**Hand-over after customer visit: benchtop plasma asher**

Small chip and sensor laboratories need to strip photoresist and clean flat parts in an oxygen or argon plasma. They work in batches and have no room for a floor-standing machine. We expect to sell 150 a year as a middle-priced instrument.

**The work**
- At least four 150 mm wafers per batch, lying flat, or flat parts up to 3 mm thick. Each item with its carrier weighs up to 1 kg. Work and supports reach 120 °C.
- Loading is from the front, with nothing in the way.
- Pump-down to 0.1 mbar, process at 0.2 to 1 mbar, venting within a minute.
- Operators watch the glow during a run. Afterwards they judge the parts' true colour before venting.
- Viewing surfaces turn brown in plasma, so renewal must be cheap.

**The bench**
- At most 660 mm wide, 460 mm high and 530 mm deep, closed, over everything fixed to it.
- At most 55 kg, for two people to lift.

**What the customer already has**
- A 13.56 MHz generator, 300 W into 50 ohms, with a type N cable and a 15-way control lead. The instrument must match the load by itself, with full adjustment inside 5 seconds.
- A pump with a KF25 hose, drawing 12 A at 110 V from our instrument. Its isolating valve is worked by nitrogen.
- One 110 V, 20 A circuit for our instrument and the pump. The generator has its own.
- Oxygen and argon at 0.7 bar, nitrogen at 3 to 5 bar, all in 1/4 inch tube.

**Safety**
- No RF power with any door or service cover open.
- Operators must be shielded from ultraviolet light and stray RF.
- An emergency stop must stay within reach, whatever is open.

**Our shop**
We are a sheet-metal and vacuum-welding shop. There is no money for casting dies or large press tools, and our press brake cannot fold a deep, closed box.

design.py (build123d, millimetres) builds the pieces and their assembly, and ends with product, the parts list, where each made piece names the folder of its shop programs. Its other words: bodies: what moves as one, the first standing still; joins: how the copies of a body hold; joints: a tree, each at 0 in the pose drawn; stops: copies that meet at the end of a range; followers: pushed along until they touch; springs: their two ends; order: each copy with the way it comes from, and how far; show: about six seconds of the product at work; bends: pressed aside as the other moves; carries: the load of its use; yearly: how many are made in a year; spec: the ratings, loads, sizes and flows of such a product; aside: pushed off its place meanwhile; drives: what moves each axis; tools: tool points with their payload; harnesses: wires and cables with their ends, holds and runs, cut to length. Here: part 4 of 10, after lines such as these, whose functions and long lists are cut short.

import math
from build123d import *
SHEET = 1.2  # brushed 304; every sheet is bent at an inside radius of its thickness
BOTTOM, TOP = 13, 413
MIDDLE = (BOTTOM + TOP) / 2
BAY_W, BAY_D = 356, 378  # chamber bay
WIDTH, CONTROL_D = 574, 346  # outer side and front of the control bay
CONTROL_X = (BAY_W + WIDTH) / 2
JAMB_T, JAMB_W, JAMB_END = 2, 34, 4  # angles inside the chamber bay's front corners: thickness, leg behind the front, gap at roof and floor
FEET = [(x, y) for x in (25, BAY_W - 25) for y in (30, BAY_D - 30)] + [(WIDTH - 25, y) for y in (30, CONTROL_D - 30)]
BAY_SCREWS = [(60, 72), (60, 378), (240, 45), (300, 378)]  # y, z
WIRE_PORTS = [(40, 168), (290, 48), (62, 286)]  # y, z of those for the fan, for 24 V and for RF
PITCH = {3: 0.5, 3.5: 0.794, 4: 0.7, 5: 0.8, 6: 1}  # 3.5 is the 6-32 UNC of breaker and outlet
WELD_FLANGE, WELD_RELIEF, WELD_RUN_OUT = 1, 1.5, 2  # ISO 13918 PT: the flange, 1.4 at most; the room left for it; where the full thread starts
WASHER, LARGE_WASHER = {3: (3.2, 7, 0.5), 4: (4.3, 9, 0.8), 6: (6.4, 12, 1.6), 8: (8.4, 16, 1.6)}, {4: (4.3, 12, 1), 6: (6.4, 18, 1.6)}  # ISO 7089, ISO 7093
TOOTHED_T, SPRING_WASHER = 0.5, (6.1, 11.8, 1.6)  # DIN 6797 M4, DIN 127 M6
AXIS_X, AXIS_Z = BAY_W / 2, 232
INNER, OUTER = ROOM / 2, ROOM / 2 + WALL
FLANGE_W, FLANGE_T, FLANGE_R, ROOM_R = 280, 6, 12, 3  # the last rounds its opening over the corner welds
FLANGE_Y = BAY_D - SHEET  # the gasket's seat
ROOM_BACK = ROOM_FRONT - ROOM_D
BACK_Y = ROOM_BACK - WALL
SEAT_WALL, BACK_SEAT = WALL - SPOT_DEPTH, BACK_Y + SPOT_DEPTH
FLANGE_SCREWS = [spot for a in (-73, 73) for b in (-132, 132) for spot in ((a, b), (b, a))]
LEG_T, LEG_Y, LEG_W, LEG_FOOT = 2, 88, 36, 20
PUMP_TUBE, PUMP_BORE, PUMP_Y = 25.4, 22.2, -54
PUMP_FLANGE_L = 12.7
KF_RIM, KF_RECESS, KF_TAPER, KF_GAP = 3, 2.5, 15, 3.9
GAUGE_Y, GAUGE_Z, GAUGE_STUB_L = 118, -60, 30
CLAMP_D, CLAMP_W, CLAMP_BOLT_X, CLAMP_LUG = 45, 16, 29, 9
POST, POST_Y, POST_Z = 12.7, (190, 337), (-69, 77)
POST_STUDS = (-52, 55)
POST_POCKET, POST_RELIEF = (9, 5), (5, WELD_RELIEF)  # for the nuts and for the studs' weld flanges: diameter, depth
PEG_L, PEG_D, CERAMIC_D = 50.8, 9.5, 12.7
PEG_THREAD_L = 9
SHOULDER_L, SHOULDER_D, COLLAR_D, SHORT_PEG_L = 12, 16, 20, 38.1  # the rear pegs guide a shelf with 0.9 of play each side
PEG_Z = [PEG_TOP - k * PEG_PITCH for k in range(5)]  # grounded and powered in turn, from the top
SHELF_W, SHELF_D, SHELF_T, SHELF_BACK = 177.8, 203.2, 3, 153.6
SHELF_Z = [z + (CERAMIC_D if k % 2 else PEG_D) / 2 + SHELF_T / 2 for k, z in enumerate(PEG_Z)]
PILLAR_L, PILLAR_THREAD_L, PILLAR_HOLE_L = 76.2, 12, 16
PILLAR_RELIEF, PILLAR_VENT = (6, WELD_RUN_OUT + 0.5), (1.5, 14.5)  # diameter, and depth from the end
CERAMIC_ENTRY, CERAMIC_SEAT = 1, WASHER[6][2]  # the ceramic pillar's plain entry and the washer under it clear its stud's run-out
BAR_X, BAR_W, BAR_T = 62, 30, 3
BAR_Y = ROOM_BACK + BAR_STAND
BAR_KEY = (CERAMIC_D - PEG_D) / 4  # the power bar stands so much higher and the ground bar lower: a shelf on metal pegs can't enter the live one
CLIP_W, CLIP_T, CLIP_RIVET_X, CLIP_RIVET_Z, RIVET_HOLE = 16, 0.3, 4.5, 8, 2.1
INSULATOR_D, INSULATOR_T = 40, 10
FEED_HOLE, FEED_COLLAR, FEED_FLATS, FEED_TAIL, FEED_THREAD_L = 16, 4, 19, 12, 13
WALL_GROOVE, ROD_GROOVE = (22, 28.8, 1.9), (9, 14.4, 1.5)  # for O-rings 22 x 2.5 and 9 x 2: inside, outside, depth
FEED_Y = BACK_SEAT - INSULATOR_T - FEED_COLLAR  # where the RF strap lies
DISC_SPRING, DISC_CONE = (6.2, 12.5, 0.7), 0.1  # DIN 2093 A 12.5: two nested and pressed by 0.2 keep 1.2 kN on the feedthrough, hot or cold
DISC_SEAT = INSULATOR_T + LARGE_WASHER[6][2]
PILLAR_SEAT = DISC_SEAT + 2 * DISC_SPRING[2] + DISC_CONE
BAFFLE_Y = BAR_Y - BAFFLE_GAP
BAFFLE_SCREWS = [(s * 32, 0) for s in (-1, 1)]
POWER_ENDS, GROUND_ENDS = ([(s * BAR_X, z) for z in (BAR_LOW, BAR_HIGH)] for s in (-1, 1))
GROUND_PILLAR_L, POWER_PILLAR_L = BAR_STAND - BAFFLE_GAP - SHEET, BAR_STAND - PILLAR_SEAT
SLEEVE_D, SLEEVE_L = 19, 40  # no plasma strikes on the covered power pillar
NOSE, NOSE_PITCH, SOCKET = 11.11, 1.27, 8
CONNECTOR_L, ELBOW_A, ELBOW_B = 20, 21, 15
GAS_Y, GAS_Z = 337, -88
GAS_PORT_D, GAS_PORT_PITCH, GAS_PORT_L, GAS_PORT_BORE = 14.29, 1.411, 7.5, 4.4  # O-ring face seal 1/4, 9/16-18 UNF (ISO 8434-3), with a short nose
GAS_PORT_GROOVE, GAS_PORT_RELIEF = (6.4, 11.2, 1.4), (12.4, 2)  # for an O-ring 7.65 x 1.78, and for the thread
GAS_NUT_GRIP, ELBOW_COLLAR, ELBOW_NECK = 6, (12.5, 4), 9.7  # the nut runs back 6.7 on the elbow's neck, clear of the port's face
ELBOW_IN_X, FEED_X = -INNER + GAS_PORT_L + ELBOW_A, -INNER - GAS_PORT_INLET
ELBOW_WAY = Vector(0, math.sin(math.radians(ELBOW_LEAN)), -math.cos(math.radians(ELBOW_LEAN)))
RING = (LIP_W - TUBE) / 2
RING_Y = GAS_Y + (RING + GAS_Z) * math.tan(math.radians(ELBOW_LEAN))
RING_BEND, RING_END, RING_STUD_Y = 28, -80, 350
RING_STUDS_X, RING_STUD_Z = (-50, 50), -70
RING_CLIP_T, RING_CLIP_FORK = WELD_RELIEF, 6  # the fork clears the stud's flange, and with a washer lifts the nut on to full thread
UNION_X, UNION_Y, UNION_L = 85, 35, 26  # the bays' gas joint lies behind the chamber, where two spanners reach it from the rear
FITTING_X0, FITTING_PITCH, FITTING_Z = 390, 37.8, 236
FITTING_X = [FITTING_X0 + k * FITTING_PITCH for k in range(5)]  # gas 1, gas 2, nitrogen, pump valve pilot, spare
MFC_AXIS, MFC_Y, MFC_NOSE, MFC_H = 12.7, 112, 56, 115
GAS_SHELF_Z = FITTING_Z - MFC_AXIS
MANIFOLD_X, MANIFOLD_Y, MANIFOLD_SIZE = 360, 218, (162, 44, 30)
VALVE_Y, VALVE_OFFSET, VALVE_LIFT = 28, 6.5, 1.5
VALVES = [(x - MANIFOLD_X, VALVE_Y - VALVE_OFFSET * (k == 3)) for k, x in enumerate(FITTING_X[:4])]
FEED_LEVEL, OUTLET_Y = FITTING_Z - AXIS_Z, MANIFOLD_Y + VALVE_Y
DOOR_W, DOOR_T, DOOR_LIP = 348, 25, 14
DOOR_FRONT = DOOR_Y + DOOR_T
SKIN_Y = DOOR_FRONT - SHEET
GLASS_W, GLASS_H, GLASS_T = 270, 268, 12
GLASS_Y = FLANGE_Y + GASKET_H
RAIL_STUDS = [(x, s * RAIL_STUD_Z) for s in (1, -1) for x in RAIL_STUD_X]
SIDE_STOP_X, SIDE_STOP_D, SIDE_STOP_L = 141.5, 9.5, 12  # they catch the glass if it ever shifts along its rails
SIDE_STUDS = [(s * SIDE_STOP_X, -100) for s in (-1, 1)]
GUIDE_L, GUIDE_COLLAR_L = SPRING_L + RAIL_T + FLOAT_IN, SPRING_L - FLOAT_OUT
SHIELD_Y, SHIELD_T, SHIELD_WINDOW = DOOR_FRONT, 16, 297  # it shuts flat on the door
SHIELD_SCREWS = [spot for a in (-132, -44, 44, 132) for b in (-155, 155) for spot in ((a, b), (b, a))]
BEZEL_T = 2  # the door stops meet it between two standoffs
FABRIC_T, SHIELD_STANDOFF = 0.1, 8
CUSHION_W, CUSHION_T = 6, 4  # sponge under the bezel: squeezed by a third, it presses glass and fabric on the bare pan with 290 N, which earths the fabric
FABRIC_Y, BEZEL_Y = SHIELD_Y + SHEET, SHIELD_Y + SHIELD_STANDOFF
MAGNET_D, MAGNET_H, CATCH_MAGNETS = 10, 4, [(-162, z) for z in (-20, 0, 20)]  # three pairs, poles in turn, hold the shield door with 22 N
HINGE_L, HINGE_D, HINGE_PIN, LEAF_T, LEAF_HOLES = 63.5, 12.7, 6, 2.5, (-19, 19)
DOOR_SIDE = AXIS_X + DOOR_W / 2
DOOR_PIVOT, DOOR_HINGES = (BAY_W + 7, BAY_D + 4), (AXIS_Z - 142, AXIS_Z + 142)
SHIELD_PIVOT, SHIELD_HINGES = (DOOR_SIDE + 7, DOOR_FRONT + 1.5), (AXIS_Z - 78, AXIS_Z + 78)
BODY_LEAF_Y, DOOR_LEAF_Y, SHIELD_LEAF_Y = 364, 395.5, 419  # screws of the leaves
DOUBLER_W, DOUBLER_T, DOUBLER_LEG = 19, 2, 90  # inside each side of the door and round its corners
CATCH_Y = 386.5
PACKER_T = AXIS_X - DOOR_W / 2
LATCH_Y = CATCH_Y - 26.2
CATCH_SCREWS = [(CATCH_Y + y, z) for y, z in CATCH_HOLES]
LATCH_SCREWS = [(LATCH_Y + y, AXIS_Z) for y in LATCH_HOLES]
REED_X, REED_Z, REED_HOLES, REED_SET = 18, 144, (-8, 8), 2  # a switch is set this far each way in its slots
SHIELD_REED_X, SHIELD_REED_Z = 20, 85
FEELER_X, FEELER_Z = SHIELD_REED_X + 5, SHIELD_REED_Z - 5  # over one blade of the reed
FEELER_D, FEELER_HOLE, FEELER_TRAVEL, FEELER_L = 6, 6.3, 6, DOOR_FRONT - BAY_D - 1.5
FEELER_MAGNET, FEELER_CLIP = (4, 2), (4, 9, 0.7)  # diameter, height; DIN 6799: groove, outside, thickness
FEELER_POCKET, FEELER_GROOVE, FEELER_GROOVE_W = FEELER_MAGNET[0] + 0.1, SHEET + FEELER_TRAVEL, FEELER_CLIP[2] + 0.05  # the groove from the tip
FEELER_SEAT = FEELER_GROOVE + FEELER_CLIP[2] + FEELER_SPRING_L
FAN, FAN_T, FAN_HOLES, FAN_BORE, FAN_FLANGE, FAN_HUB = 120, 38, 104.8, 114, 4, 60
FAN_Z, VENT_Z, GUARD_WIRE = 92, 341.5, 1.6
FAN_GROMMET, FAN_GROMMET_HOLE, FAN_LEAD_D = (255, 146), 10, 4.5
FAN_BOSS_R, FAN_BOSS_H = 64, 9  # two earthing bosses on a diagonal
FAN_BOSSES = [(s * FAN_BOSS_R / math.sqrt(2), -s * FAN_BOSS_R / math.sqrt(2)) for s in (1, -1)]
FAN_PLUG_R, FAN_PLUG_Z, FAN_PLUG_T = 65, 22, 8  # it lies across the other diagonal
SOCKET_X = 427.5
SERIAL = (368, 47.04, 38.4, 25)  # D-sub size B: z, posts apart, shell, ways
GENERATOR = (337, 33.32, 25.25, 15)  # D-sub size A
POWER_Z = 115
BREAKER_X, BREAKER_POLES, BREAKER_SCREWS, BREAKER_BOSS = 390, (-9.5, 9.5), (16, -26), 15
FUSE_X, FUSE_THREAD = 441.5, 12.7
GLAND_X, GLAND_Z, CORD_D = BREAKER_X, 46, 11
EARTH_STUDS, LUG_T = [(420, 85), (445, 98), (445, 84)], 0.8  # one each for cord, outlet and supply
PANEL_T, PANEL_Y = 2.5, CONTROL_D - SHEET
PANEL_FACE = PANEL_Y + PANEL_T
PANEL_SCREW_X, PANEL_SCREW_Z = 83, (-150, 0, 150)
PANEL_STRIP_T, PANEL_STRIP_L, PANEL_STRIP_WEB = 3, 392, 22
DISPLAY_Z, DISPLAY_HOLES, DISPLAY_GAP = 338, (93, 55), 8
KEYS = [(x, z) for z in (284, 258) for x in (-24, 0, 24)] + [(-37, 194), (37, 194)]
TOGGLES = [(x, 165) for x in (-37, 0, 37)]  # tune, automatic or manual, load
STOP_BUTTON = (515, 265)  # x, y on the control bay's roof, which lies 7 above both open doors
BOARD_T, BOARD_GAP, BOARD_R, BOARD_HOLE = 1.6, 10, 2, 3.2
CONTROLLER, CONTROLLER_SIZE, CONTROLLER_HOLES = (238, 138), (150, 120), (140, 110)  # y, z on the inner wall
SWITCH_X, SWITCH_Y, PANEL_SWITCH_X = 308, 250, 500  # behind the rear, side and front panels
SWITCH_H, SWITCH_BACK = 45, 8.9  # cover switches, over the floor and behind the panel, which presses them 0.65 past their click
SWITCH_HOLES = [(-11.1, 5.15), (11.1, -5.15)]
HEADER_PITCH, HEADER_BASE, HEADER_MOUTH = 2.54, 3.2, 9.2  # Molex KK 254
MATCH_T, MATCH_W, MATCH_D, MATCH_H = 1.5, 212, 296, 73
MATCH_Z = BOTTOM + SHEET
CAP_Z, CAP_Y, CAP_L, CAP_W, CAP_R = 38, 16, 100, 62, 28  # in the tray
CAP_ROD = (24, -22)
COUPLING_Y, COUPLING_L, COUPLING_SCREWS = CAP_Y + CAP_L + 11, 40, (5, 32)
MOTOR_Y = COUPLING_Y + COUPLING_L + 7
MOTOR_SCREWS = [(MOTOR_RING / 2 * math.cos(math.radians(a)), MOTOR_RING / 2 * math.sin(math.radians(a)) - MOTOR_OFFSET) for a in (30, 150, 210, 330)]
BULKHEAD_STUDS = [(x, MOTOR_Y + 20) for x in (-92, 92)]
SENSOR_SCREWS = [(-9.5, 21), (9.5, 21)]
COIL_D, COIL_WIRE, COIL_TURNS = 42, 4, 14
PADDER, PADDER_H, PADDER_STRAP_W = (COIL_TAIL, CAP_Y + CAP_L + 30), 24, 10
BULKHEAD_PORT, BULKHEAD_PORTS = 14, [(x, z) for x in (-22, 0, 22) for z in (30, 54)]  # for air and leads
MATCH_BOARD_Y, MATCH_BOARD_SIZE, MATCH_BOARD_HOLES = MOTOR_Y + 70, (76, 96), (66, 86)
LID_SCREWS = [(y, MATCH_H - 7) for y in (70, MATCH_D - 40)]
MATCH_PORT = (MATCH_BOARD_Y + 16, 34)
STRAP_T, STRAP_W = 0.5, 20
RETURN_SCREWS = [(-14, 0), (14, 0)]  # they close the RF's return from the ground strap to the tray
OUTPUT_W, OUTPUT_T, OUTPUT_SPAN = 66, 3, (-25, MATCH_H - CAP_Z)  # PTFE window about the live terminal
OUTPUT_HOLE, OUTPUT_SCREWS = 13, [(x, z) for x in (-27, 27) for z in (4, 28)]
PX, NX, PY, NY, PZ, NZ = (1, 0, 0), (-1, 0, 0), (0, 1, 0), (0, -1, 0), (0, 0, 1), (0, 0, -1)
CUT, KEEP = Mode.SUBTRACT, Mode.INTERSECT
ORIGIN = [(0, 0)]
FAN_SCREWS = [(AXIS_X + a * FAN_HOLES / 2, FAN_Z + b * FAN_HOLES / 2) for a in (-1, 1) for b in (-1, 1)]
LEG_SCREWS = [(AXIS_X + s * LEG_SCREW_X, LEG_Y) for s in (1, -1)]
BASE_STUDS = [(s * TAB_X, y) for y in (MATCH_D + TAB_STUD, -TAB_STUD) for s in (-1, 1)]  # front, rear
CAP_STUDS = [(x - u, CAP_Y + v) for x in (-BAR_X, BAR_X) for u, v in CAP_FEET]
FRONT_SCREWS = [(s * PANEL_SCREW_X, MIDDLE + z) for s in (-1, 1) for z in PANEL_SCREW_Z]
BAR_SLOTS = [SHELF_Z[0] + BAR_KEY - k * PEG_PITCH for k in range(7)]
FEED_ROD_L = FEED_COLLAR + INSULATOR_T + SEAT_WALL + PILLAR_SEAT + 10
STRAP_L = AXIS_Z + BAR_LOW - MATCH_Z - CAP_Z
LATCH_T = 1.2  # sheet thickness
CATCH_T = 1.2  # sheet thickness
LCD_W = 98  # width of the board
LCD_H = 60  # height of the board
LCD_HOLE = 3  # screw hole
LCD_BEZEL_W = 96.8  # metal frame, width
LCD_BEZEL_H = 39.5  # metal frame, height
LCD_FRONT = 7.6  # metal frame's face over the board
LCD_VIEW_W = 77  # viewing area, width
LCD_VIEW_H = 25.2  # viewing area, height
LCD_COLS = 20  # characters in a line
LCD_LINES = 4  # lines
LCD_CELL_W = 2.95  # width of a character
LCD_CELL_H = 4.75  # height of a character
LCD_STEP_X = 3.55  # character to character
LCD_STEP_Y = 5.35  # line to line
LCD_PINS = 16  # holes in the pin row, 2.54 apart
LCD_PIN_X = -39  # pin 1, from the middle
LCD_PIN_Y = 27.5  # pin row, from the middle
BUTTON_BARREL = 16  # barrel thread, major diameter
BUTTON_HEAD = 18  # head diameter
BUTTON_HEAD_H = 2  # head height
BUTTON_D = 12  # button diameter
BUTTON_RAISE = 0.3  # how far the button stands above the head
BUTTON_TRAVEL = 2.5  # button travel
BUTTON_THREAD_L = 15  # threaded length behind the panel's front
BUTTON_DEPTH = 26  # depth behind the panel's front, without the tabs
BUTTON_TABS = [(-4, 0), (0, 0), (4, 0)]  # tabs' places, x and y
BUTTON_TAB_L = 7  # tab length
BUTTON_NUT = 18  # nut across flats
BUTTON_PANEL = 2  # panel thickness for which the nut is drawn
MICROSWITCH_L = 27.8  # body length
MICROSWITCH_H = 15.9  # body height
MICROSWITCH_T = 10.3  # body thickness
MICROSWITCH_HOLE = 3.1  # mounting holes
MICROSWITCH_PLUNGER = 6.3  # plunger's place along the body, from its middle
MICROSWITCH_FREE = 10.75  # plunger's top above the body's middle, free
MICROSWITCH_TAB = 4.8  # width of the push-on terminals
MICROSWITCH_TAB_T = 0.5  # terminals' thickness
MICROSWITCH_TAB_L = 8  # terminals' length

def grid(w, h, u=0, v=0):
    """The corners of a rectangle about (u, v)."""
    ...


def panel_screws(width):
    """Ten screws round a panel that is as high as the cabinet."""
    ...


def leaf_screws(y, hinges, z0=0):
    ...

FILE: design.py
def make_lcd_module_board():
    with BuildPart() as board:
        with Locations((0, 0, -BOARD_T / 2)):
            Box(LCD_W, LCD_H, BOARD_T)
        with GridLocations(*DISPLAY_HOLES, 2, 2):
            Hole(LCD_HOLE / 2)
        with Locations(*[(LCD_PIN_X + HEADER_PITCH * i, LCD_PIN_Y, 0) for i in range(LCD_PINS)]):
            Hole(0.5)
    return board.part


def make_lcd_module_bezel():
    with BuildPart() as bezel:
        with Locations((0, 0, LCD_FRONT / 2)):
            Box(LCD_BEZEL_W, LCD_BEZEL_H, LCD_FRONT)
        with Locations((0, 0, LCD_FRONT / 2 - 0.25)):
            Box(LCD_BEZEL_W - 1, LCD_BEZEL_H - 1, LCD_FRONT - 0.5, mode=CUT)
        with Locations((0, 0, LCD_FRONT)):
            Box(LCD_VIEW_W, LCD_VIEW_H, 2, mode=CUT)
    return bezel.part


def make_lcd_module_screen():
    with BuildPart() as screen:
        with Locations((0, 0, LCD_FRONT / 2 - 0.25)):
            Box(LCD_BEZEL_W - 1, LCD_BEZEL_H - 1, LCD_FRONT - 0.5)  # the glass and the light guide behind it
        with Locations((0, 0, LCD_FRONT - 0.5)):
            with GridLocations(LCD_STEP_X, LCD_STEP_Y, LCD_COLS, LCD_LINES):
                Box(LCD_CELL_W, LCD_CELL_H, 0.5)
    return screen.part


def make_panel_push_button_body():
    with BuildPart() as body:
        with Locations((0, 0, BUTTON_HEAD_H / 2)):
            Cylinder(BUTTON_HEAD / 2, BUTTON_HEAD_H)
        chamfer(body.edges().sort_by(Axis.Z)[-1], 0.8)
        with Locations((0, 0, -BUTTON_THREAD_L / 2)):
            Cylinder(BUTTON_BARREL / 2, BUTTON_THREAD_L)
        with Locations((0, 0, -BUTTON_DEPTH / 2)):
            Cylinder(BUTTON_BARREL / 2 - 1, BUTTON_DEPTH)  # plastic switch block
        with Locations(*[(x, y, -BUTTON_DEPTH - BUTTON_TAB_L / 2) for x, y in BUTTON_TABS]):
            Box(0.5, 2.8, BUTTON_TAB_L)
        with Locations(*[Location((x, y, -BUTTON_DEPTH - BUTTON_TAB_L + 2), (0, 90, 0)) for x, y in BUTTON_TABS]):
            Cylinder(0.6, 1, mode=CUT)
        with Locations((0, 0, BUTTON_HEAD_H - 2.6 - BUTTON_TRAVEL)):
            Cylinder(BUTTON_D / 2 + 0.1, 9, align=(Align.CENTER, Align.CENTER, Align.MIN), mode=CUT)
    return body.part


def make_panel_push_button_button():
    with BuildPart() as button:
        with Locations((0, 0, BUTTON_HEAD_H - 2.5)):
            Cylinder(BUTTON_D / 2, 2.5 + BUTTON_RAISE, align=(Align.CENTER, Align.CENTER, Align.MIN))
        fillet(button.edges().sort_by(Axis.Z)[-1], 0.25)
    return button.part


def make_panel_push_button_nut():
    with BuildPart() as nut:
        with BuildSketch(Plane.XY.offset(-BUTTON_PANEL)):
            RegularPolygon(BUTTON_NUT / 2, 6, major_radius=False)
            Circle(BUTTON_BARREL / 2 + 0.04, mode=CUT)
        extrude(amount=-3)
    return nut.part


def make_microswitch_body():
    mid = MICROSWITCH_T / 2
    with BuildPart() as body:
        with Locations((0, 0, mid)):
            Box(MICROSWITCH_L, MICROSWITCH_H, MICROSWITCH_T)
        fillet(body.edges().filter_by(Axis.Z), 1)
        with Locations(*[(x, y, mid) for x, y in SWITCH_HOLES]):
            Cylinder(MICROSWITCH_HOLE / 2, MICROSWITCH_T, mode=CUT)
        with Locations((0, 0, MICROSWITCH_T)):
            Box(14, 8, 0.5, mode=CUT)  # the sunk field for the ratings
        with Locations(Location((MICROSWITCH_PLUNGER, MICROSWITCH_H / 2, mid), (90, 0, 0))):
            Cylinder(1.7, 12, mode=CUT)
        with Locations((-9, -MICROSWITCH_H / 2 - MICROSWITCH_TAB_L / 2 + 0.5, mid)):
            Box(MICROSWITCH_TAB_T, MICROSWITCH_TAB_L + 1, MICROSWITCH_TAB)  # common
        with Locations(*[(MICROSWITCH_L / 2 + MICROSWITCH_TAB_L / 2 - 0.5, y, mid) for y in (4.5, -1.5)]):
            Box(MICROSWITCH_TAB_L + 1, MICROSWITCH_TAB_T, MICROSWITCH_TAB)  # normally closed, normally open
        with Locations(Location((-9, -MICROSWITCH_H / 2 - MICROSWITCH_TAB_L + 3, mid), (0, 90, 0))):
            Cylinder(0.8, 3, mode=CUT)
        with Locations(Location((MICROSWITCH_L / 2 + MICROSWITCH_TAB_L - 3, 1.5, mid), (90, 0, 0))):
            Cylinder(0.8, 9, mode=CUT)
    return body.part


def make_microswitch_plunger():
    with BuildPart() as plunger:
        with Locations(Location((MICROSWITCH_PLUNGER, MICROSWITCH_FREE, MICROSWITCH_T / 2), (90, 0, 0))):
            Cylinder(1.6, 6, align=(Align.CENTER, Align.CENTER, Align.MIN))
        fillet(plunger.edges().group_by(Axis.Y)[-1], 1)
    return plunger.part


# ---- Places
def at(point, z=PZ, x=None):
    """A place whose z and x axes point as given."""
    return Plane(origin=tuple(point), x_dir=tuple(x or (PY if abs(tuple(z)[0]) > 0.9 else PX)), z_dir=tuple(z)).location


def on(axis, level, way, spots, frame=Location()):
    """Places on a face across an axis, their z axes pointing one way along it."""
    point = {"X": lambda u, v: (level, u, v), "Y": lambda u, v: (u, level, v), "Z": lambda u, v: (u, v, level)}[axis]
    return [frame * at(point(u, v), tuple(way * (axis == a) for a in "XYZ")) for u, v in spots]


def up(places, height):
    return [place * Pos(0, 0, height) for place in places]


def flipped(places):
    return [place * Rot(180, 0, 0) for place in places]


CHAMBER = Pos(AXIS_X, 0, AXIS_Z)
TRAY = Pos(AXIS_X, BACK_Y, MATCH_Z)
FRONT = Pos(CONTROL_X, 0, 0)
MANIFOLD = Pos(MANIFOLD_X, MANIFOLD_Y, GAS_SHELF_Z)
FAN_AT = at((AXIS_X, -SHEET, FAN_Z), NY)
LATCH_AT = at((0, LATCH_Y, AXIS_Z), NX, PY)
GAUGE_AT = CHAMBER * at((INNER + GAUGE_STUB_L, GAUGE_Y, GAUGE_Z), PX, PZ)
CLAMP_AT = at(GAUGE_AT.position + (KF_GAP / 2, 0, 0), NX, NY)
BREAKER_AT = at((BREAKER_X, SHEET, POWER_Z), NY)
BREAKER_THROW = 20
DISPLAY_AT = at((CONTROL_X, PANEL_Y - DISPLAY_GAP, DISPLAY_Z), PY, NX)
ELBOWS = [CHAMBER * at((ELBOW_IN_X, GAS_Y, GAS_Z), ELBOW_WAY, PX)]
UNION_AT = on("X", UNION_X, 1, [(UNION_Y, FEED_LEVEL)], CHAMBER)
POSTS = [CHAMBER * at((s * INNER, y, 0), PZ, (-s, 0, 0)) for s in (-1, 1) for y in POST_Y]
REAR_POSTS, FRONT_POSTS = POSTS[::2], POSTS[1::2]
BARS = [CHAMBER * Pos(s * BAR_X, BAR_Y, -s * BAR_KEY) for s in (-1, 1)]  # power, ground
CLIPS = [BARS[1 - k % 2] * Pos(0, 0, BAR_SLOTS[k]) for k in range(len(SHELF_Z))]
RING_STUDS = [  # floor, roof, gas wall
    *[CHAMBER * at((x, RING_STUD_Y, s * INNER), (0, 0, -s), PY) for s in (-1, 1) for x in RING_STUDS_X], CHAMBER * at((-INNER, RING_STUD_Y, RING_STUD_Z), PX, PY)]
PILLARS = on("Y", ROOM_BACK, 1, GROUND_ENDS + BAFFLE_SCREWS + POWER_ENDS[1:], CHAMBER)
FEED = on("Y", 0, 1, POWER_ENDS[:1], CHAMBER)
CAPS = [TRAY * at((s * BAR_X, CAP_Y, CAP_Z), PY, NX) for s in (-1, 1)]  # tune, load
OUTPUT_AT = TRAY * Pos(-BAR_X, MATCH_T, CAP_Z)
COUPLINGS = up(CAPS, COUPLING_Y - CAP_Y)
MOTORS = on("Y", MOTOR_Y, -1, [(s * BAR_X, CAP_Z) for s in (-1, 1)], TRAY)
GROUND_SEAT = on("Y", -STRAP_T, -1, [(BAR_X, CAP_Z + STRAP_L)], TRAY)
STRAP_ENDS = on("Y", -STRAP_T, -1, [(-BAR_X, CAP_Z), (BAR_X, CAP_Z)], TRAY) + up(GROUND_SEAT, WASHER[8][2]) + flipped(up(FEED, FEED_Y - STRAP_T))
LINES = [at((x, 0, FITTING_Z), PY, NX) for x in FITTING_X[:4]]
OUTLET_PORT = on("X", 0, -1, [(VALVE_Y, MFC_AXIS)], MANIFOLD)
VALVE_SEATS = on("Z", MANIFOLD_SIZE[2], 1, VALVES, MANIFOLD)
SWITCHES = [at((SWITCH_X, SWITCH_BACK, MATCH_Z + SWITCH_H), PX, PZ), at((WIDTH - SWITCH_BACK, SWITCH_Y, MATCH_Z + SWITCH_H), PY, PZ),
            at((PANEL_SWITCH_X, PANEL_Y - SWITCH_BACK, MATCH_Z + SWITCH_H), NX, PZ)]
REEDS = [  # the door's switch and magnet, 11 apart, and the shield door's switch
    at((REED_X, FLANGE_Y - JAMB_T, REED_Z), NY), at((PACKER_T + SHEET + DOUBLER_T, DOOR_LEAF_Y, REED_Z), PX), at((SHIELD_REED_X, FLANGE_Y - JAMB_T, SHIELD_REED_Z), NY, NX)]
FEELER_AT = [at((FEELER_X, DOOR_FRONT, FEELER_Z), NY, NX)]
DOOR_STUDS = on("Y", SKIN_Y, -1, RAIL_STUDS + SIDE_STUDS, CHAMBER)
KEYS_AT = on("Y", PANEL_FACE, 1, KEYS, FRONT)
TOGGLES_AT = [FRONT * at((x, PANEL_Y, z), PY, PZ) for x, z in TOGGLES]
STOP_AT = [at((*STOP_BUTTON, TOP), PZ, NY)]
GLAND_AT = on("Y", 0, -1, [(GLAND_X, GLAND_Z)])
FUSE_AT = on("Y", 0, -1, [(FUSE_X, POWER_Z)])
D_SOCKETS = on("Y", SHEET, -1, [(SOCKET_X, SERIAL[0]), (SOCKET_X, GENERATOR[0])])
DOOR_HINGES_AT = [Pos(*DOOR_PIVOT, z) for z in DOOR_HINGES]
SHIELD_HINGES_AT = [Pos(*SHIELD_PIVOT, z) for z in SHIELD_HINGES]
BAY_TIES = {  # each mount's x axis runs along its bundle
    **{f"apron {k}": at((x, FLANGE_Y, 45), NY, NX) for k, x in enumerate((300, 175, 50), 1)},
    **{f"guard {k}": at((BAY_W - SHEET, y, 72), NX, NY) for k, y in enumerate((225, 125), 1)},
    **{f"coax {k}": at((BAY_W - SHEET, y, z), NX, way) for k, (y, z, way) in enumerate(((205, 38, NY), (125, 38, NY), (72, 100, PZ), (72, 190, PZ)), 1)}}
WALL_TIES = {f"wall {k}": at((BAY_W + SHEET, y, z), PX, way) for k, (y, z, way) in enumerate(((310, 235, PZ), (310, 315, PZ), (260, 356, NY), (160, 356, NY), (62, 356, NY)), 1)}
FLOOR_TIES = {f"floor {k}": at((x, 255, MATCH_Z), PZ, PX) for k, x in enumerate((430, 480), 1)}
PANEL_TIES = {f"panel {k}": FRONT * at((TOGGLES[0][0] / 2, PANEL_Y, z), NY, PZ) for k, z in enumerate((135, 222), 1)}
DISPLAY_TIE = {"display tie": FRONT * at((-53, PANEL_Y, 280), NY, PZ)}
HOOD_TIES = {"hood": at((526, SHEET, 305), PY, PZ), "fan tie": at((430, SHEET, WIRE_PORTS[0][1]), PY, PX)}
TIES = {**BAY_TIES, **WALL_TIES, **FLOOR_TIES, **PANEL_TIES, **DISPLAY_TIE, **HOOD_TIES}


def on_posts(level, heights, posts=POSTS):
    return [place for post in posts for place in on("X", level, 1, [(0, z) for z in heights], post)]


def on_each(frames, level, way, spots):
    return [place for frame in frames for place in on("Z", level, way, spots, frame)]


# ---- Pieces: what each is, and where its copies are
def thread(male, d, pitch, start, end):
    return {"male": male, "d": d, "pitch": pitch, "from": list(start), "to": list(end)}


def tapped(d, z0, z1, spots=ORIGIN, pitch=None):
    return [thread(False, d, pitch or PITCH[d], (x, y, z0), (x, y, z1)) for x, y in spots]


def screwed(d, z0, z1, pitch=None):
    return [thread(True, d, pitch or PITCH[d], (0, 0, z0), (0, 0, z1))]


def pillar_threads(length, entry=CERAMIC_ENTRY, foot=4):
    return tapped(foot, entry, PILLAR_THREAD_L) + tapped(4, length, length - PILLAR_THREAD_L)


PIECES, PLACES = {}, {}


def made(name, material, finish, places, **more):
    PIECES[name] = {"folder": name.lower().replace(" ", "_"), "material": material, "finish": finish, **more}
    PLACES[name] = places


def standard(name, size, places, **more):
    PIECES[name] = {"bought": size, "finish": "stainless steel", **more}
    PLACES[name] = places


def bought(name, what, material, finish, grams, places, **more):
    PIECES[name] = {"bought": what, "material": material, "finish": finish, "grams": grams, **more}
    PLACES[name] = places


def weld_studs(name, d, length, places):
    bought(name, f"weld stud ISO 13918 PT M{d}x{length}, A2", *STAINLESS, round(0.006 * d * d * length, 1), places, threads=screwed(d, WELD_RUN_OUT, length))


STAINLESS = ("stainless steel 304", "stainless steel")
BRUSHED = ("stainless steel 304", "brushed stainless steel")
GAS_STEEL = ("stainless steel 316", "stainless steel")
ALLOY_BAR = ("aluminium 6061-T6", "aluminium")
ALLOY_SHEET = ("aluminium 5052-H32", "aluminium")
HERE = [Location()]

# Chamber bay
made("Chamber cover", *BRUSHED, HERE)
made("Chamber base", *BRUSHED, HERE)
made("Latch jamb", *STAINLESS, HERE)
made("Hinge jamb", *STAINLESS, HERE)
made("Rear panel", *BRUSHED, HERE)
made("Switch bracket", *STAINLESS, SWITCHES)
standard("Cover nut", "CLINCH M4", on("X", BAY_W - SHEET, -1, BAY_SCREWS))
standard("Jamb nut", "CLINCH M4", on("X", SHEET + JAMB_T, 1, LATCH_SCREWS) + on("X", BAY_W - SHEET - JAMB_T, -1, leaf_screws(BODY_LEAF_Y, DOOR_HINGES)))
standard("Foot nut", "CLINCH M4", on("Z", MATCH_Z, 1, FEET))
RUBBER_FOOT = "rubber foot 25 x 13 with steel washer, for M4"
bought("Foot", RUBBER_FOOT, "rubber", "black rubber", 6, on("Z", BOTTOM, 1, FEET))
standard("Foot screw", "ISO7045 M4x10", on("Z", BOTTOM - 4, -1, FEET))
for name, places in (("Rear panel screw", on("Y", -SHEET, -1, panel_screws(BAY_W))), ("Side panel screw", on("X", WIDTH + SHEET, 1, panel_screws(CONTROL_D)))):
    bought(name, "hexagon washer head machine screw M4 x 8, serrated, A2", *STAINLESS, 1.6, places, threads=screwed(4, 0, -8))
standard("Rear flange nut", "CLINCH M4", on("Y", SHEET, 1, panel_screws(BAY_W)))
standard("Side flange nut", "CLINCH M4", on("X", WIDTH - SHEET, -1, panel_screws(CONTROL_D)))
TOOTHED_WASHER = "toothed lock washer DIN 6797 A 4.3, A2"
bought("Bay washer", TOOTHED_WASHER, *STAINLESS, 0.13, on("X", BAY_W + SHEET, 1, BAY_SCREWS))  # they bond the bays
standard("Bay screw", "ISO7045 M4x8", up(PLACES["Bay washer"], TOOTHED_T))
standard("Rear panel nut", "CLINCH M4", on("Y", 0, 1, FAN_SCREWS))
MAINS_FAN = "shaded-pole motor with axial fan 120 x 120 x 38, 115 V 20 W, 185 m3/h, with terminals and plug"
bought("Fan frame", MAINS_FAN, "die-cast aluminium", "black paint", 341, [FAN_AT], threads=tapped(4, FAN_BOSS_H, 0, FAN_BOSSES))
bought("Fan rotor", MAINS_FAN, "steel hub with pa6 blades", "black plastic", 209, [FAN_AT])
bought("Fan plug", MAINS_FAN, "PVC", "black plastic", 4, [FAN_AT * Rot(0, 0, 45) * Pos(FAN_PLUG_R, 0, FAN_PLUG_Z)])

bought("Fan earth screw", MAINS_FAN, "steel", "zinc steel", 1.4, on("Z", FAN_BOSS_H, 1, FAN_BOSSES[:1], FAN_AT), threads=screwed(4, 0, -6))
bought("Fan guard", "wire finger guard for a 120 fan", "steel", "chrome", 38, [FAN_AT * Pos(0, 0, FAN_T)])
bought("Toothed washer", TOOTHED_WASHER, *STAINLESS, 0.13, on("Y", -SHEET - FAN_FLANGE, -1, FAN_SCREWS))
standard("Fan screw", "ISO7045 M4x10", up(PLACES["Toothed washer"], TOOTHED_T))
standard("Guard screw", "ISO7045 M4x12", on("Y", -SHEET - FAN_T - GUARD_WIRE, -1, FAN_SCREWS))
standard("Guard nut", "ISO10511 M4", on("Y", -SHEET - FAN_T + FAN_FLANGE, 1, FAN_SCREWS))
bought("Fan grommet", "strain relief bush, hole 10, lead 4.5, nylon", "PA6", "black plastic", 0.8, on("Y", 0, -1, [FAN_GROMMET]))
COVER_SWITCH = "snap-action microswitch V3, plunger, 5 A 250 V, tabs 4.8"
bought("Cover switch", COVER_SWITCH, "pbt", "black plastic", 6.1, SWITCHES)
bought("Cover switch plunger", COVER_SWITCH, "pbt", "red plastic", 0.1, [place * Pos(0, SWITCH_BACK - MICROSWITCH_FREE, 0) for place in SWITCHES])
standard("Switch screw", "ISO7045 M3x16", on_each(SWITCHES, MICROSWITCH_T, 1, SWITCH_HOLES))
standard("Switch nut", "ISO4032 M3", on_each(SWITCHES, -SHEET, -1, SWITCH_HOLES))
bought("Door switch", "flange-mount reed switch 29 x 19, 24 V 0.5 A, closes at 15 mm", "PA6", "black plastic", 5, REEDS[:1])
bought("Door magnet", "flange-mount actuator magnet 29 x 19", "PA6", "black plastic", 8, REEDS[1:2])
bought("Shield switch", "flange-mount reed switch 29 x 19, 24 V 0.5 A, 20 AT: a 4 x 2 magnet closes it at 5.5 mm, opens it at 7 mm", "PA6", "black plastic", 5, REEDS[2:])
weld_studs("Reed stud", 3, 8, on_each(REEDS, 0, 1, [(4, v) for v in REED_HOLES]))
standard("Reed nut", "ISO4032 M3", up(PLACES["Reed stud"], 3))

# Chamber
made("Chamber plate", *STAINLESS, [CHAMBER * Pos(0, 0, z) for z in (-OUTER, INNER)])
made("Gas wall", *STAINLESS, [CHAMBER * Pos(-OUTER, 0, 0)])
made("Gauge wall", *STAINLESS, [CHAMBER * Pos(INNER, 0, 0)])
made("Chamber back", *STAINLESS, [CHAMBER * Pos(0, BACK_Y, 0)])
made("Chamber flange", *STAINLESS, on("Y", FLANGE_Y, 1, ORIGIN, CHAMBER), threads=tapped(4, 0, -FLANGE_T, FLANGE_SCREWS))
made("Mouth frame", *STAINLESS, PLACES["Chamber flange"])
made("Gasket", "silicone", "light grey rubber", PLACES["Chamber flange"])
made("Chamber leg", *STAINLESS, [at((AXIS_X + s * OUTER, LEG_Y, MATCH_Z), PZ, (s, 0, 0)) for s in (1, -1)])
made("Pump tube", *STAINLESS, on("Y", PUMP_Y + PUMP_FLANGE_L, 1, ORIGIN, CHAMBER))
made("Pump flange", *STAINLESS, on("Y", PUMP_Y, 1, ORIGIN, CHAMBER))
made("Gauge stub", *STAINLESS, flipped([GAUGE_AT]))
made("Gas port", *STAINLESS, on("X", -INNER, 1, [(GAS_Y, GAS_Z)], CHAMBER), threads=screwed(GAS_PORT_D, GAS_PORT_RELIEF[1], GAS_PORT_L, GAS_PORT_PITCH))
standard("Gas port O-ring", "ORING 7.65x1.78", up(PLACES["Gas port"], GAS_PORT_L - GAS_PORT_GROOVE[2] / 2), finish="black rubber", material="rubber FKM")
made("Jet ring", *GAS_STEEL, [CHAMBER])
made("Ring plug", *GAS_STEEL, [CHAMBER * Pos(-RING, RING_Y, RING_END)])
made("Ring clip", *STAINLESS, RING_STUDS)
made("Feed tube", *GAS_STEEL, [CHAMBER])
made("Outlet tube", *GAS_STEEL, [CHAMBER])
standard("Flange screw", "ISO7045 M4x8", on("Y", BAY_D, 1, FLANGE_SCREWS, CHAMBER))
standard("Leg nut", "CLINCH M4", on("Z", MATCH_Z + LEG_T, 1, LEG_SCREWS))
standard("Leg screw", "ISO7045 M4x8", on("Z", BOTTOM, -1, LEG_SCREWS))
weld_studs("Ring stud", 4, 6, RING_STUDS)
bought("Ring washer", "large washer ISO7093 M4, 12 x 1, A2", *STAINLESS, 0.8, up(RING_STUDS, RING_CLIP_T))
standard("Dome nut", "DIN1587 M4", up(PLACES["Ring washer"], LARGE_WASHER[4][2]))
SWIVEL_ELBOW = "swivel nut elbow, 1/4 compression x 1/4 O-ring face seal, 316"
bought("Elbow", SWIVEL_ELBOW, *GAS_STEEL, 26, ELBOWS, threads=screwed(NOSE, ELBOW_B, 7, NOSE_PITCH))
bought("Gas port nut", SWIVEL_ELBOW, *GAS_STEEL, 13, up(PLACES["Gas port"], GAS_PORT_L - GAS_NUT_GRIP), threads=tapped(GAS_PORT_D, 0, GAS_NUT_GRIP + 2, pitch=GAS_PORT_PITCH))
GAUGE, KF_RING, KF_CLAMP = "capacitance gauge KF16 with set point, 10 mbar, 24 V 1 W", "centering ring KF16, stainless with FKM O-ring", "hinged clamp for KF16 flanges, two jaws and a swing bolt"
bought("Gauge port", GAUGE, *STAINLESS, 37, up([GAUGE_AT], KF_GAP))
bought("Gauge head", GAUGE, "aluminium and plastics", "grey paint", 300, up([GAUGE_AT], KF_GAP))
bought("Centering ring", KF_RING, *STAINLESS, 2.5, up([GAUGE_AT], KF_GAP / 2))
bought("Centering ring seal", KF_RING, "rubber FKM", "black rubber", 2.6, up([GAUGE_AT], KF_GAP / 2))
bought("Gauge clamp", KF_CLAMP, "aluminium", "aluminium", 26, [CLAMP_AT, *flipped([CLAMP_AT])])
bought("Gauge clamp bolt", KF_CLAMP, "zinc steel", "zinc steel", 14, [CLAMP_AT * Pos(CLAMP_BOLT_X, 0, 0) * Rot(-90, 0, 0)])

# Shelves and electrodes
made("Post", *ALLOY_BAR, POSTS, threads=[thread(False, 4, PITCH[4], (POST, 0, z), (0, 0, z)) for z in PEG_Z])
weld_studs("Lower post stud", 3, 20, on_posts(0, POST_STUDS[:1]))
weld_studs("Upper post stud", 3, 12, on_posts(0, POST_STUDS[1:]))
standard("Post nut", "ISO4032 M3", on_posts(POST - POST_POCKET[1], POST_STUDS))
made("Ground peg", *ALLOY_BAR, on_posts(POST, PEG_Z[::2], FRONT_POSTS), threads=screwed(4, -1.4, -PEG_THREAD_L))
made("Shoulder peg", *ALLOY_BAR, on_posts(POST, PEG_Z[::2], REAR_POSTS), threads=screwed(4, -1.4, -PEG_THREAD_L))
bought("Ceramic peg", "steatite standoff insulator 12.7 x 50.8, M4 at both ends", "ceramic steatite", "#e9e2c8 plastic", 16, on_posts(POST, PEG_Z[1::2], FRONT_POSTS), threads=pillar_threads(PEG_L))
standard("Peg stud", "ROD M4x20", on_posts(POST + 10, PEG_Z[1::2], FRONT_POSTS))
bought("Ceramic collar", "steatite spacer 20 x 4.3 x 12", "ceramic steatite", "#e9e2c8 plastic", 10, on_posts(POST, PEG_Z[1::2], REAR_POSTS))
bought("Short ceramic peg", "steatite standoff insulator 12.7 x 38.1, M4 at both ends", "ceramic steatite", "#e9e2c8 plastic", 12, up(PLACES["Ceramic collar"], SHOULDER_L), threads=pillar_threads(SHORT_PEG_L))
standard("Long peg stud", "ROD M4x30", up(PLACES["Short ceramic peg"], 9))
made("Shelf", *ALLOY_SHEET, [CHAMBER * Pos(0, SHELF_BACK, z) * Rot(0, 180 * (k % 2), 0) for k, z in enumerate(SHELF_Z)])
made("Bus bar", *ALLOY_SHEET, BARS)
made("Contact clip", "stainless spring steel 301", "stainless steel", CLIPS, flexible=True)
standard("Clip rivet", f"RIVET 2x{BAR_T + CLIP_T}", [place for clip in CLIPS for place in on("Y", BAR_T, 1, [(s * CLIP_RIVET_X, CLIP_RIVET_Z) for s in (-1, 1)], clip)])
weld_studs("Pillar stud", 4, 10, PILLARS)
made("Ground pillar", *ALLOY_BAR, PILLARS[:-1], threads=pillar_threads(GROUND_PILLAR_L, PILLAR_RELIEF[1]))
standard("Pillar washer", "ISO7089 M6", PILLARS[-1:])
bought("Ceramic pillar", "steatite standoff insulator 12.7 x 76.2, M4 at both ends", "ceramic steatite", "#e9e2c8 plastic", 25, up(PILLARS[-1:], CERAMIC_SEAT), threads=pillar_threads(PILLAR_L))
made("Power pillar", *ALLOY_BAR, up(FEED, ROOM_BACK + PILLAR_SEAT), threads=pillar_threads(POWER_PILLAR_L, 0, 6))
bought("Feedthrough washer", "large washer ISO7093 M6, 18 x 1.6, A2", *STAINLESS, 2.8, up(FEED, ROOM_BACK + INSULATOR_T))
bought("Disc spring", "disc spring DIN 2093 A 12.5 x 6.2 x 0.7, stainless", "stainless spring steel 301", "stainless steel", 0.5, [FEED[0] * Pos(0, 0, ROOM_BACK + DISC_SEAT + k * DISC_SPRING[2]) for k in (0, 1)])
bought("Pillar sleeve", f"alumina tube 19 x 13, cut to {SLEEVE_L}", "ceramic alumina", "white plastic", 22, up(FEED, ROOM_BACK + DISC_SEAT))
made("Baffle", *STAINLESS, [CHAMBER * Pos(0, BAFFLE_Y, 0)])
made("Baffle bush", "ceramic machinable", "white plastic", up(FEED, BAFFLE_Y))
standard("Baffle screw", "ISO7045 M4x10", on("Y", BAFFLE_Y, 1, BAFFLE_SCREWS, CHAMBER))
bought("Bar spacer", "aluminium round spacer M4 x 20, plain, outside 8", "aluminium", "aluminium", 1.9, on("Y", BAFFLE_Y, 1, GROUND_ENDS, CHAMBER))
standard("Bar screw", "ISO7045 M4x12", on("Y", BAR_Y + BAR_T, 1, POWER_ENDS, CHAMBER))
standard("Ground bar screw", "ISO7045 M4x35", on("Y", BAR_Y + BAR_T, 1, GROUND_ENDS, CHAMBER))
made("Inner insulator", "ceramic machinable", "white plastic", up(FEED, ROOM_BACK))
made("Outer insulator", "ceramic machinable", "white plastic", flipped(up(FEED, BACK_SEAT)))
made("Feedthrough rod", "copper", "silver", up(FEED, FEED_Y), threads=screwed(6, -2, -FEED_TAIL) + screwed(6, FEED_ROD_L - FEED_THREAD_L, FEED_ROD_L))
standard("Wall O-ring", "ORING 22x2.5", up(FEED, BACK_SEAT - WALL_GROOVE[2] / 2), finish="black rubber", material="rubber FKM")
standard("Rod O-ring", "ORING 9x2", up(FEED, BACK_SEAT - INSULATOR_T + ROD_GROOVE[2] / 2), finish="black rubber", material="rubber FKM")

# Matching network
made("Match tray", *ALLOY_SHEET, [TRAY])
made("Match lid", *ALLOY_SHEET, [TRAY])
made("Output window", "PTFE", "white plastic", [OUTPUT_AT])
made("Motor bulkhead", *ALLOY_SHEET, [TRAY])
made("Coupling", "acetal (POM)", "black plastic", COUPLINGS, threads=[thread(False, 3, PITCH[3], (0, 9, z), (0, 3, z)) for z in COUPLING_SCREWS])
made("Coil", "copper", "silver", [TRAY * at((0, CAP_Y + CAP_L / 2, CAP_Z + CAP_ROD[1] + COIL_D / 2), PY, NZ)])
made("RF strap", "copper", "copper", [TRAY * Pos(-BAR_X, 0, CAP_Z)])
made("Ground strap", "copper", "copper", [TRAY * Pos(BAR_X, 0, CAP_Z)])
made("Padder strap", "copper", "copper", [TRAY * Pos(PADDER[0], 0, 0)])
made("Match board", "FR4", "green", [TRAY * Pos(0, MATCH_BOARD_Y, BOARD_GAP)])
CAPACITORS, GEAR_MOTOR = ["Capacitor", "Load capacitor"], "gear motor 37 mm, 12 V, 10 rpm, 1 N m"
for name, rating, grams, cap in zip(CAPACITORS, ("15 to 180 pF, 5 kV", "40 to 1000 pF, 1.5 kV"), ((270, 150), (385, 235)), CAPS):
    capacitor = f"air variable capacitor {rating}, shaft 6"
    bought(f"{name} stator", capacitor, "silver-plated brass on steatite", "silver", grams[0], [cap], threads=screwed(6, -CAP_Y, -CAP_Y - 11))
    bought(f"{name} rotor", capacitor, "silver-plated brass", "silver", grams[1], [cap])
bought("Fixed capacitor", "ceramic doorknob capacitor 330 pF 5 kV, M4", "ceramic", "#b5532a plastic", 40, on("Z", MATCH_T, 1, [PADDER], TRAY),
       threads=tapped(4, 0, 11.5) + tapped(4, PADDER_H, PADDER_H - 7))
standard("Padder screw", "ISO7045 M4x6", up(PLACES["Fixed capacitor"], PADDER_H + STRAP_T + LUG_T))
bought("Gear motor", GEAR_MOTOR, "steel", "zinc steel", 163, MOTORS, threads=tapped(3, 0, -3, MOTOR_SCREWS))
bought("Gear motor shaft", GEAR_MOTOR, "steel", "steel", 7, MOTORS)
bought("Light barrier", "slotted light barrier with leads, 5 mm gap, 5 to 24 V", "PBT", "black plastic", 4, up(MOTORS, MATCH_T))
standard("Motor screw", "ISO7045 M3x4", on_each(MOTORS, MATCH_T, 1, MOTOR_SCREWS))  # with thread locker; longer ones would jam the gears
standard("Barrier screw", "ISO7045 M3x8", on_each(MOTORS, MATCH_T + 3, 1, SENSOR_SCREWS))
standard("Barrier nut", "CLINCH M3", on_each(MOTORS, 0, -1, SENSOR_SCREWS))
bought("Coupling screw", "set screw ISO 4026 M3 x 6 with nylon locking patch, A2", *STAINLESS, 0.2,
       [place for coupling in COUPLINGS for place in on("Y", 8.5, 1, [(0, z) for z in COUPLING_SCREWS], coupling)], threads=screwed(3, 0, -6))
standard("Tray stud", "STUD M4x10", on("Z", 0, 1, CAP_STUDS + BULKHEAD_STUDS + [PADDER], TRAY))
standard("Capacitor nut", "ISO4032 M4", on("Z", MATCH_T + 2, 1, CAP_STUDS, TRAY))
standard("Bulkhead nut", "ISO10511 M4", on("Z", 2 * MATCH_T, 1, BULKHEAD_STUDS, TRAY))
standard("Base stud", "STUD M4x10", on("Z", -SHEET, 1, BASE_STUDS, TRAY))
standard("Base nut", "ISO10511 M4", on("Z", MATCH_T, 1, BASE_STUDS, TRAY))
standard("Return nut", "CLINCH M4", on("Y", MATCH_T, 1, RETURN_SCREWS, *PLACES["Ground strap"]))
standard("Return screw", "ISO7045 M4x6", on("Y", -STRAP_T, -1, RETURN_SCREWS, *PLACES["Ground strap"]))
standard("Lid nut", "CLINCH M3", [place for s in (-1, 1) for place in on("X", s * (MATCH_W / 2 - MATCH_T), -s, LID_SCREWS, TRAY)])
standard("Lid screw", "ISO7045 M3x6", up(flipped(PLACES["Lid nut"]), 2 * MATCH_T))
standard("Output screw", "ISO7045 M3x8", on("Y", -MATCH_T, -1, OUTPUT_SCREWS, OUTPUT_AT))
standard("Output washer", "ISO7089 M3", on("Y", OUTPUT_T, 1, OUTPUT_SCREWS, OUTPUT_AT))
standard("Output nut", "ISO4032 M3", up(PLACES["Output washer"], WASHER[3][2]))
standard("Match standoff", "STANDOFF M3x10", on("Z", 0, 1, grid(*MATCH_BOARD_HOLES, 0, MATCH_BOARD_Y), TRAY))
standard("Match board screw", "ISO7045 M3x6", up(PLACES["Match standoff"], BOARD_GAP + BOARD_T))
bought("Tray grommet", "rubber grommet 25 x 19 x 1.5", "rubber", "black rubber", 3, on("X", MATCH_W / 2, -1, [MATCH_PORT], TRAY))
bought("Bulkhead grommet", "rubber grommet 14 x 10 x 1.5", "rubber", "black rubber", 1, on("Y", MOTOR_Y - MATCH_T, 1, [BULKHEAD_PORTS[k] for k in (1, 5, 4)], TRAY))
weld_studs("Ground stud", 6, 16, on("Y", BACK_Y, -1, GROUND_ENDS[:1], CHAMBER))
standard("Ground washer", "ISO7089 M8", GROUND_SEAT)  # it passes over the stud's weld flange, so the nut presses the strap on the chamber
standard("Strap washer", "ISO7089 M6", STRAP_ENDS)
bought("Strap spring washer", "spring lock washer M6, DIN 127 B, 6.1 x 11.8 x 1.6, A2", *STAINLESS, 0.9, up(STRAP_ENDS, WASHER[6][2]))
standard("Strap nut", "ISO4032 M6", up(PLACES["Strap spring washer"], SPRING_WASHER[2]))

# Doors
made("Door pan", *BRUSHED, [CHAMBER])
made("Door rim", *BRUSHED, [CHAMBER * Rot(0, a, 0) for a in (0, 180)])
made("Hinge doubler", *STAINLESS, [CHAMBER])
made("Catch doubler", *STAINLESS, [CHAMBER])
made("Glass rail", *BRUSHED, PLACES["Door rim"])
made("Backing strip", *BRUSHED, PLACES["Glass rail"])
bought("Door glass", f"toughened glass EN 12150, {GLASS_W} x {GLASS_H} x {GLASS_T}, edges ground", "soda-lime glass", "clear", 2170, on("Y", GLASS_Y, 1, ORIGIN, CHAMBER))
made("Liner pane", "borosilicate glass 3.3", "clear", on("Y", GLASS_Y, -1, ORIGIN, CHAMBER))
made("Glass spring", *STAINLESS, DOOR_STUDS[:6])
made("Guide bush", "brass C360", "brass", DOOR_STUDS[:6])
made("Catch packer", *STAINLESS, [Pos(0, 0, AXIS_Z)])
made("Feeler", "brass C360", "brass", FEELER_AT)
made("Feeler bracket", *STAINLESS, [Pos(FEELER_X, DOOR_FRONT - FEELER_SEAT, FEELER_Z)])
made("Feeler spring", *STAINLESS, flipped(up(FEELER_AT, FEELER_SEAT)))
standard("Feeler clip", f"DIN6799 {FEELER_CLIP[0]}", up(FEELER_AT, FEELER_GROOVE))
standard("Shield switch magnet", "MAGNET {}x{}".format(*FEELER_MAGNET), up(FEELER_AT, FEELER_L - FEELER_MAGNET[1]), finish="nickel")
weld_studs("Door stud", 4, 20, DOOR_STUDS)
bought("Glass stop", f"spacer sleeve {SIDE_STOP_D} x 4.2 x {SIDE_STOP_L}, nylon", "PA6", "black plastic", 0.7, up(DOOR_STUDS[6:], WELD_FLANGE))
bought("Door washer", "large washer ISO7093 M4, 12 x 1, A2", *STAINLESS, 0.8, up(PLACES["Guide bush"], GUIDE_L))
standard("Glass stop washer", "ISO7089 M4", up(PLACES["Glass stop"], SIDE_STOP_L))
standard("Door lock nut", "ISO10511 M4", up(PLACES["Door washer"], LARGE_WASHER[4][2]) + up(PLACES["Glass stop washer"], WASHER[4][2]))
standard("Door nut", "CLINCH M4", on("X", DOOR_SIDE - SHEET - DOUBLER_T, -1, leaf_screws(DOOR_LEAF_Y, DOOR_HINGES)) + on("X", SHEET + DOUBLER_T - DOOR_W / 2, 1, CATCH_SCREWS, CHAMBER))
DOOR_HINGE, SHIELD_HINGE = "lift-off hinge 63.5, offset leaves, stainless, 20 kg a pair", "lift-off hinge 63.5, in-line leaves, stainless, 12 kg a pair"
bought("Door hinge pin leaf", DOOR_HINGE, *STAINLESS, 62, DOOR_HINGES_AT)
bought("Door hinge socket leaf", DOOR_HINGE, *STAINLESS, 52, DOOR_HINGES_AT)
bought("Shield hinge pin leaf", SHIELD_HINGE, *STAINLESS, 52, SHIELD_HINGES_AT)
bought("Shield hinge socket leaf", SHIELD_HINGE, *STAINLESS, 40, SHIELD_HINGES_AT)
standard("Body hinge screw", "ISO7045 M4x10", on("X", BAY_W + LEAF_T, 1, leaf_screws(BODY_LEAF_Y, DOOR_HINGES)))
standard("Door hinge screw", "ISO7045 M4x10", on("X", DOOR_SIDE + LEAF_T, 1, leaf_screws(DOOR_LEAF_Y, DOOR_HINGES)))
standard("Pin leaf screw", "ISO7045 M3x8", on("X", DOOR_SIDE + LEAF_T, 1, leaf_screws(DOOR_LEAF_Y, SHIELD_HINGES)))
standard("Pin leaf nut", "CLINCH M3", on("X", DOOR_SIDE - SHEET - DOUBLER_T, -1, leaf_screws(DOOR_LEAF_Y, SHIELD_HINGES)))
standard("Socket leaf screw", "ISO7045 M3x6", on("X", DOOR_SIDE + LEAF_T, 1, leaf_screws(SHIELD_LEAF_Y, SHIELD_HINGES)))
standard("Socket leaf nut", "CLINCH M3", on("X", DOOR_SIDE - SHEET, -1, leaf_screws(SHIELD_LEAF_Y, SHIELD_HINGES)))
made("Shield pan", *BRUSHED, [CHAMBER])
bought("Shield fabric", "RF shielding mesh fabric, nickel-copper plated polyester, blackened, 0.05 ohm a square, cut to size", "fabric", "black fabric", 12, on("Y", FABRIC_Y, 1, ORIGIN, CHAMBER))
made("Shield glass", "amber glass", "clear", up(PLACES["Shield fabric"], FABRIC_T))
bought("Shield cushion", f"self-adhesive silicone sponge strip {CUSHION_W} x {CUSHION_T}, soft, in four lengths", "foam", "black foam", 9, on("Y", BEZEL_Y, -1, ORIGIN, CHAMBER))
made("Shield bezel", *BRUSHED, on("Y", BEZEL_Y, 1, ORIGIN, CHAMBER))
standard("Shield standoff", f"STANDOFF M3x{SHIELD_STANDOFF}", on("Y", SHIELD_Y, 1, SHIELD_SCREWS, CHAMBER))

standard("Bezel screw", "ISO7045 M3x6", on("Y", BEZEL_Y + BEZEL_T, 1, SHIELD_SCREWS, CHAMBER))
for name, y in (("Door catch magnet", SKIN_Y), ("Shield catch magnet", SHIELD_Y + SHEET + MAGNET_H)):
    standard(name, f"MAGNET {MAGNET_D}x{MAGNET_H}", on("Y", y, -1, CATCH_MAGNETS, CHAMBER), finish="nickel")
LATCH = "toggle latch 75 x 25, strip bail, stainless, 750 N"
bought("Latch base", LATCH, *STAINLESS, 8.9, [LATCH_AT])
bought("Latch lever", LATCH, *STAINLESS, 12.1, [LATCH_AT])
bought("Latch bail", LATCH, *STAINLESS, 4.8, [LATCH_AT])
bought("Catch plate", "catch plate for toggle latch 75, 25 wide, stainless, 1000 N", *STAINLESS, 4.6, [at((0, CATCH_Y, AXIS_Z), NX, PY)])
standard("Latch screw", "ISO7045 M4x8", on("X", -LATCH_T, -1, LATCH_SCREWS))
standard("Catch screw", "ISO7045 M4x12", on("X", -CATCH_T, -1, CATCH_SCREWS, Pos(0, 0, AXIS_Z)))

# Control bay
made("Control hood", *BRUSHED, HERE)
made("Control chassis", *BRUSHED, HERE)
made("Corner post", *BRUSHED, HERE)
made("Panel strip", *STAINLESS, [FRONT * at((s * PANEL_SCREW_X, PANEL_Y, MIDDLE), NY, (s, 0, 0)) for s in (-1, 1)])
made("Side panel", *BRUSHED, [Pos(WIDTH, 0, 0)])
made("Front panel", "aluminium 6061-T6", "black anodised aluminium", [FRONT * Pos(0, PANEL_Y, 0)])
made("Controller board", "FR4", "green", on("X", BAY_W + BOARD_GAP, 1, [CONTROLLER]))
standard("Controller standoff", "STANDOFF M3x10", on("X", BAY_W, 1, grid(*CONTROLLER_HOLES, *CONTROLLER)))
standard("Controller screw", "ISO7045 M3x6", up(PLACES["Controller standoff"], BOARD_GAP + BOARD_T))
standard("Strip nut", "CLINCH M3", on("Y", PANEL_Y - PANEL_STRIP_T, -1, FRONT_SCREWS, FRONT))
standard("Front screw", "ISO7045 M3x8", on("Y", PANEL_FACE, 1, FRONT_SCREWS, FRONT))
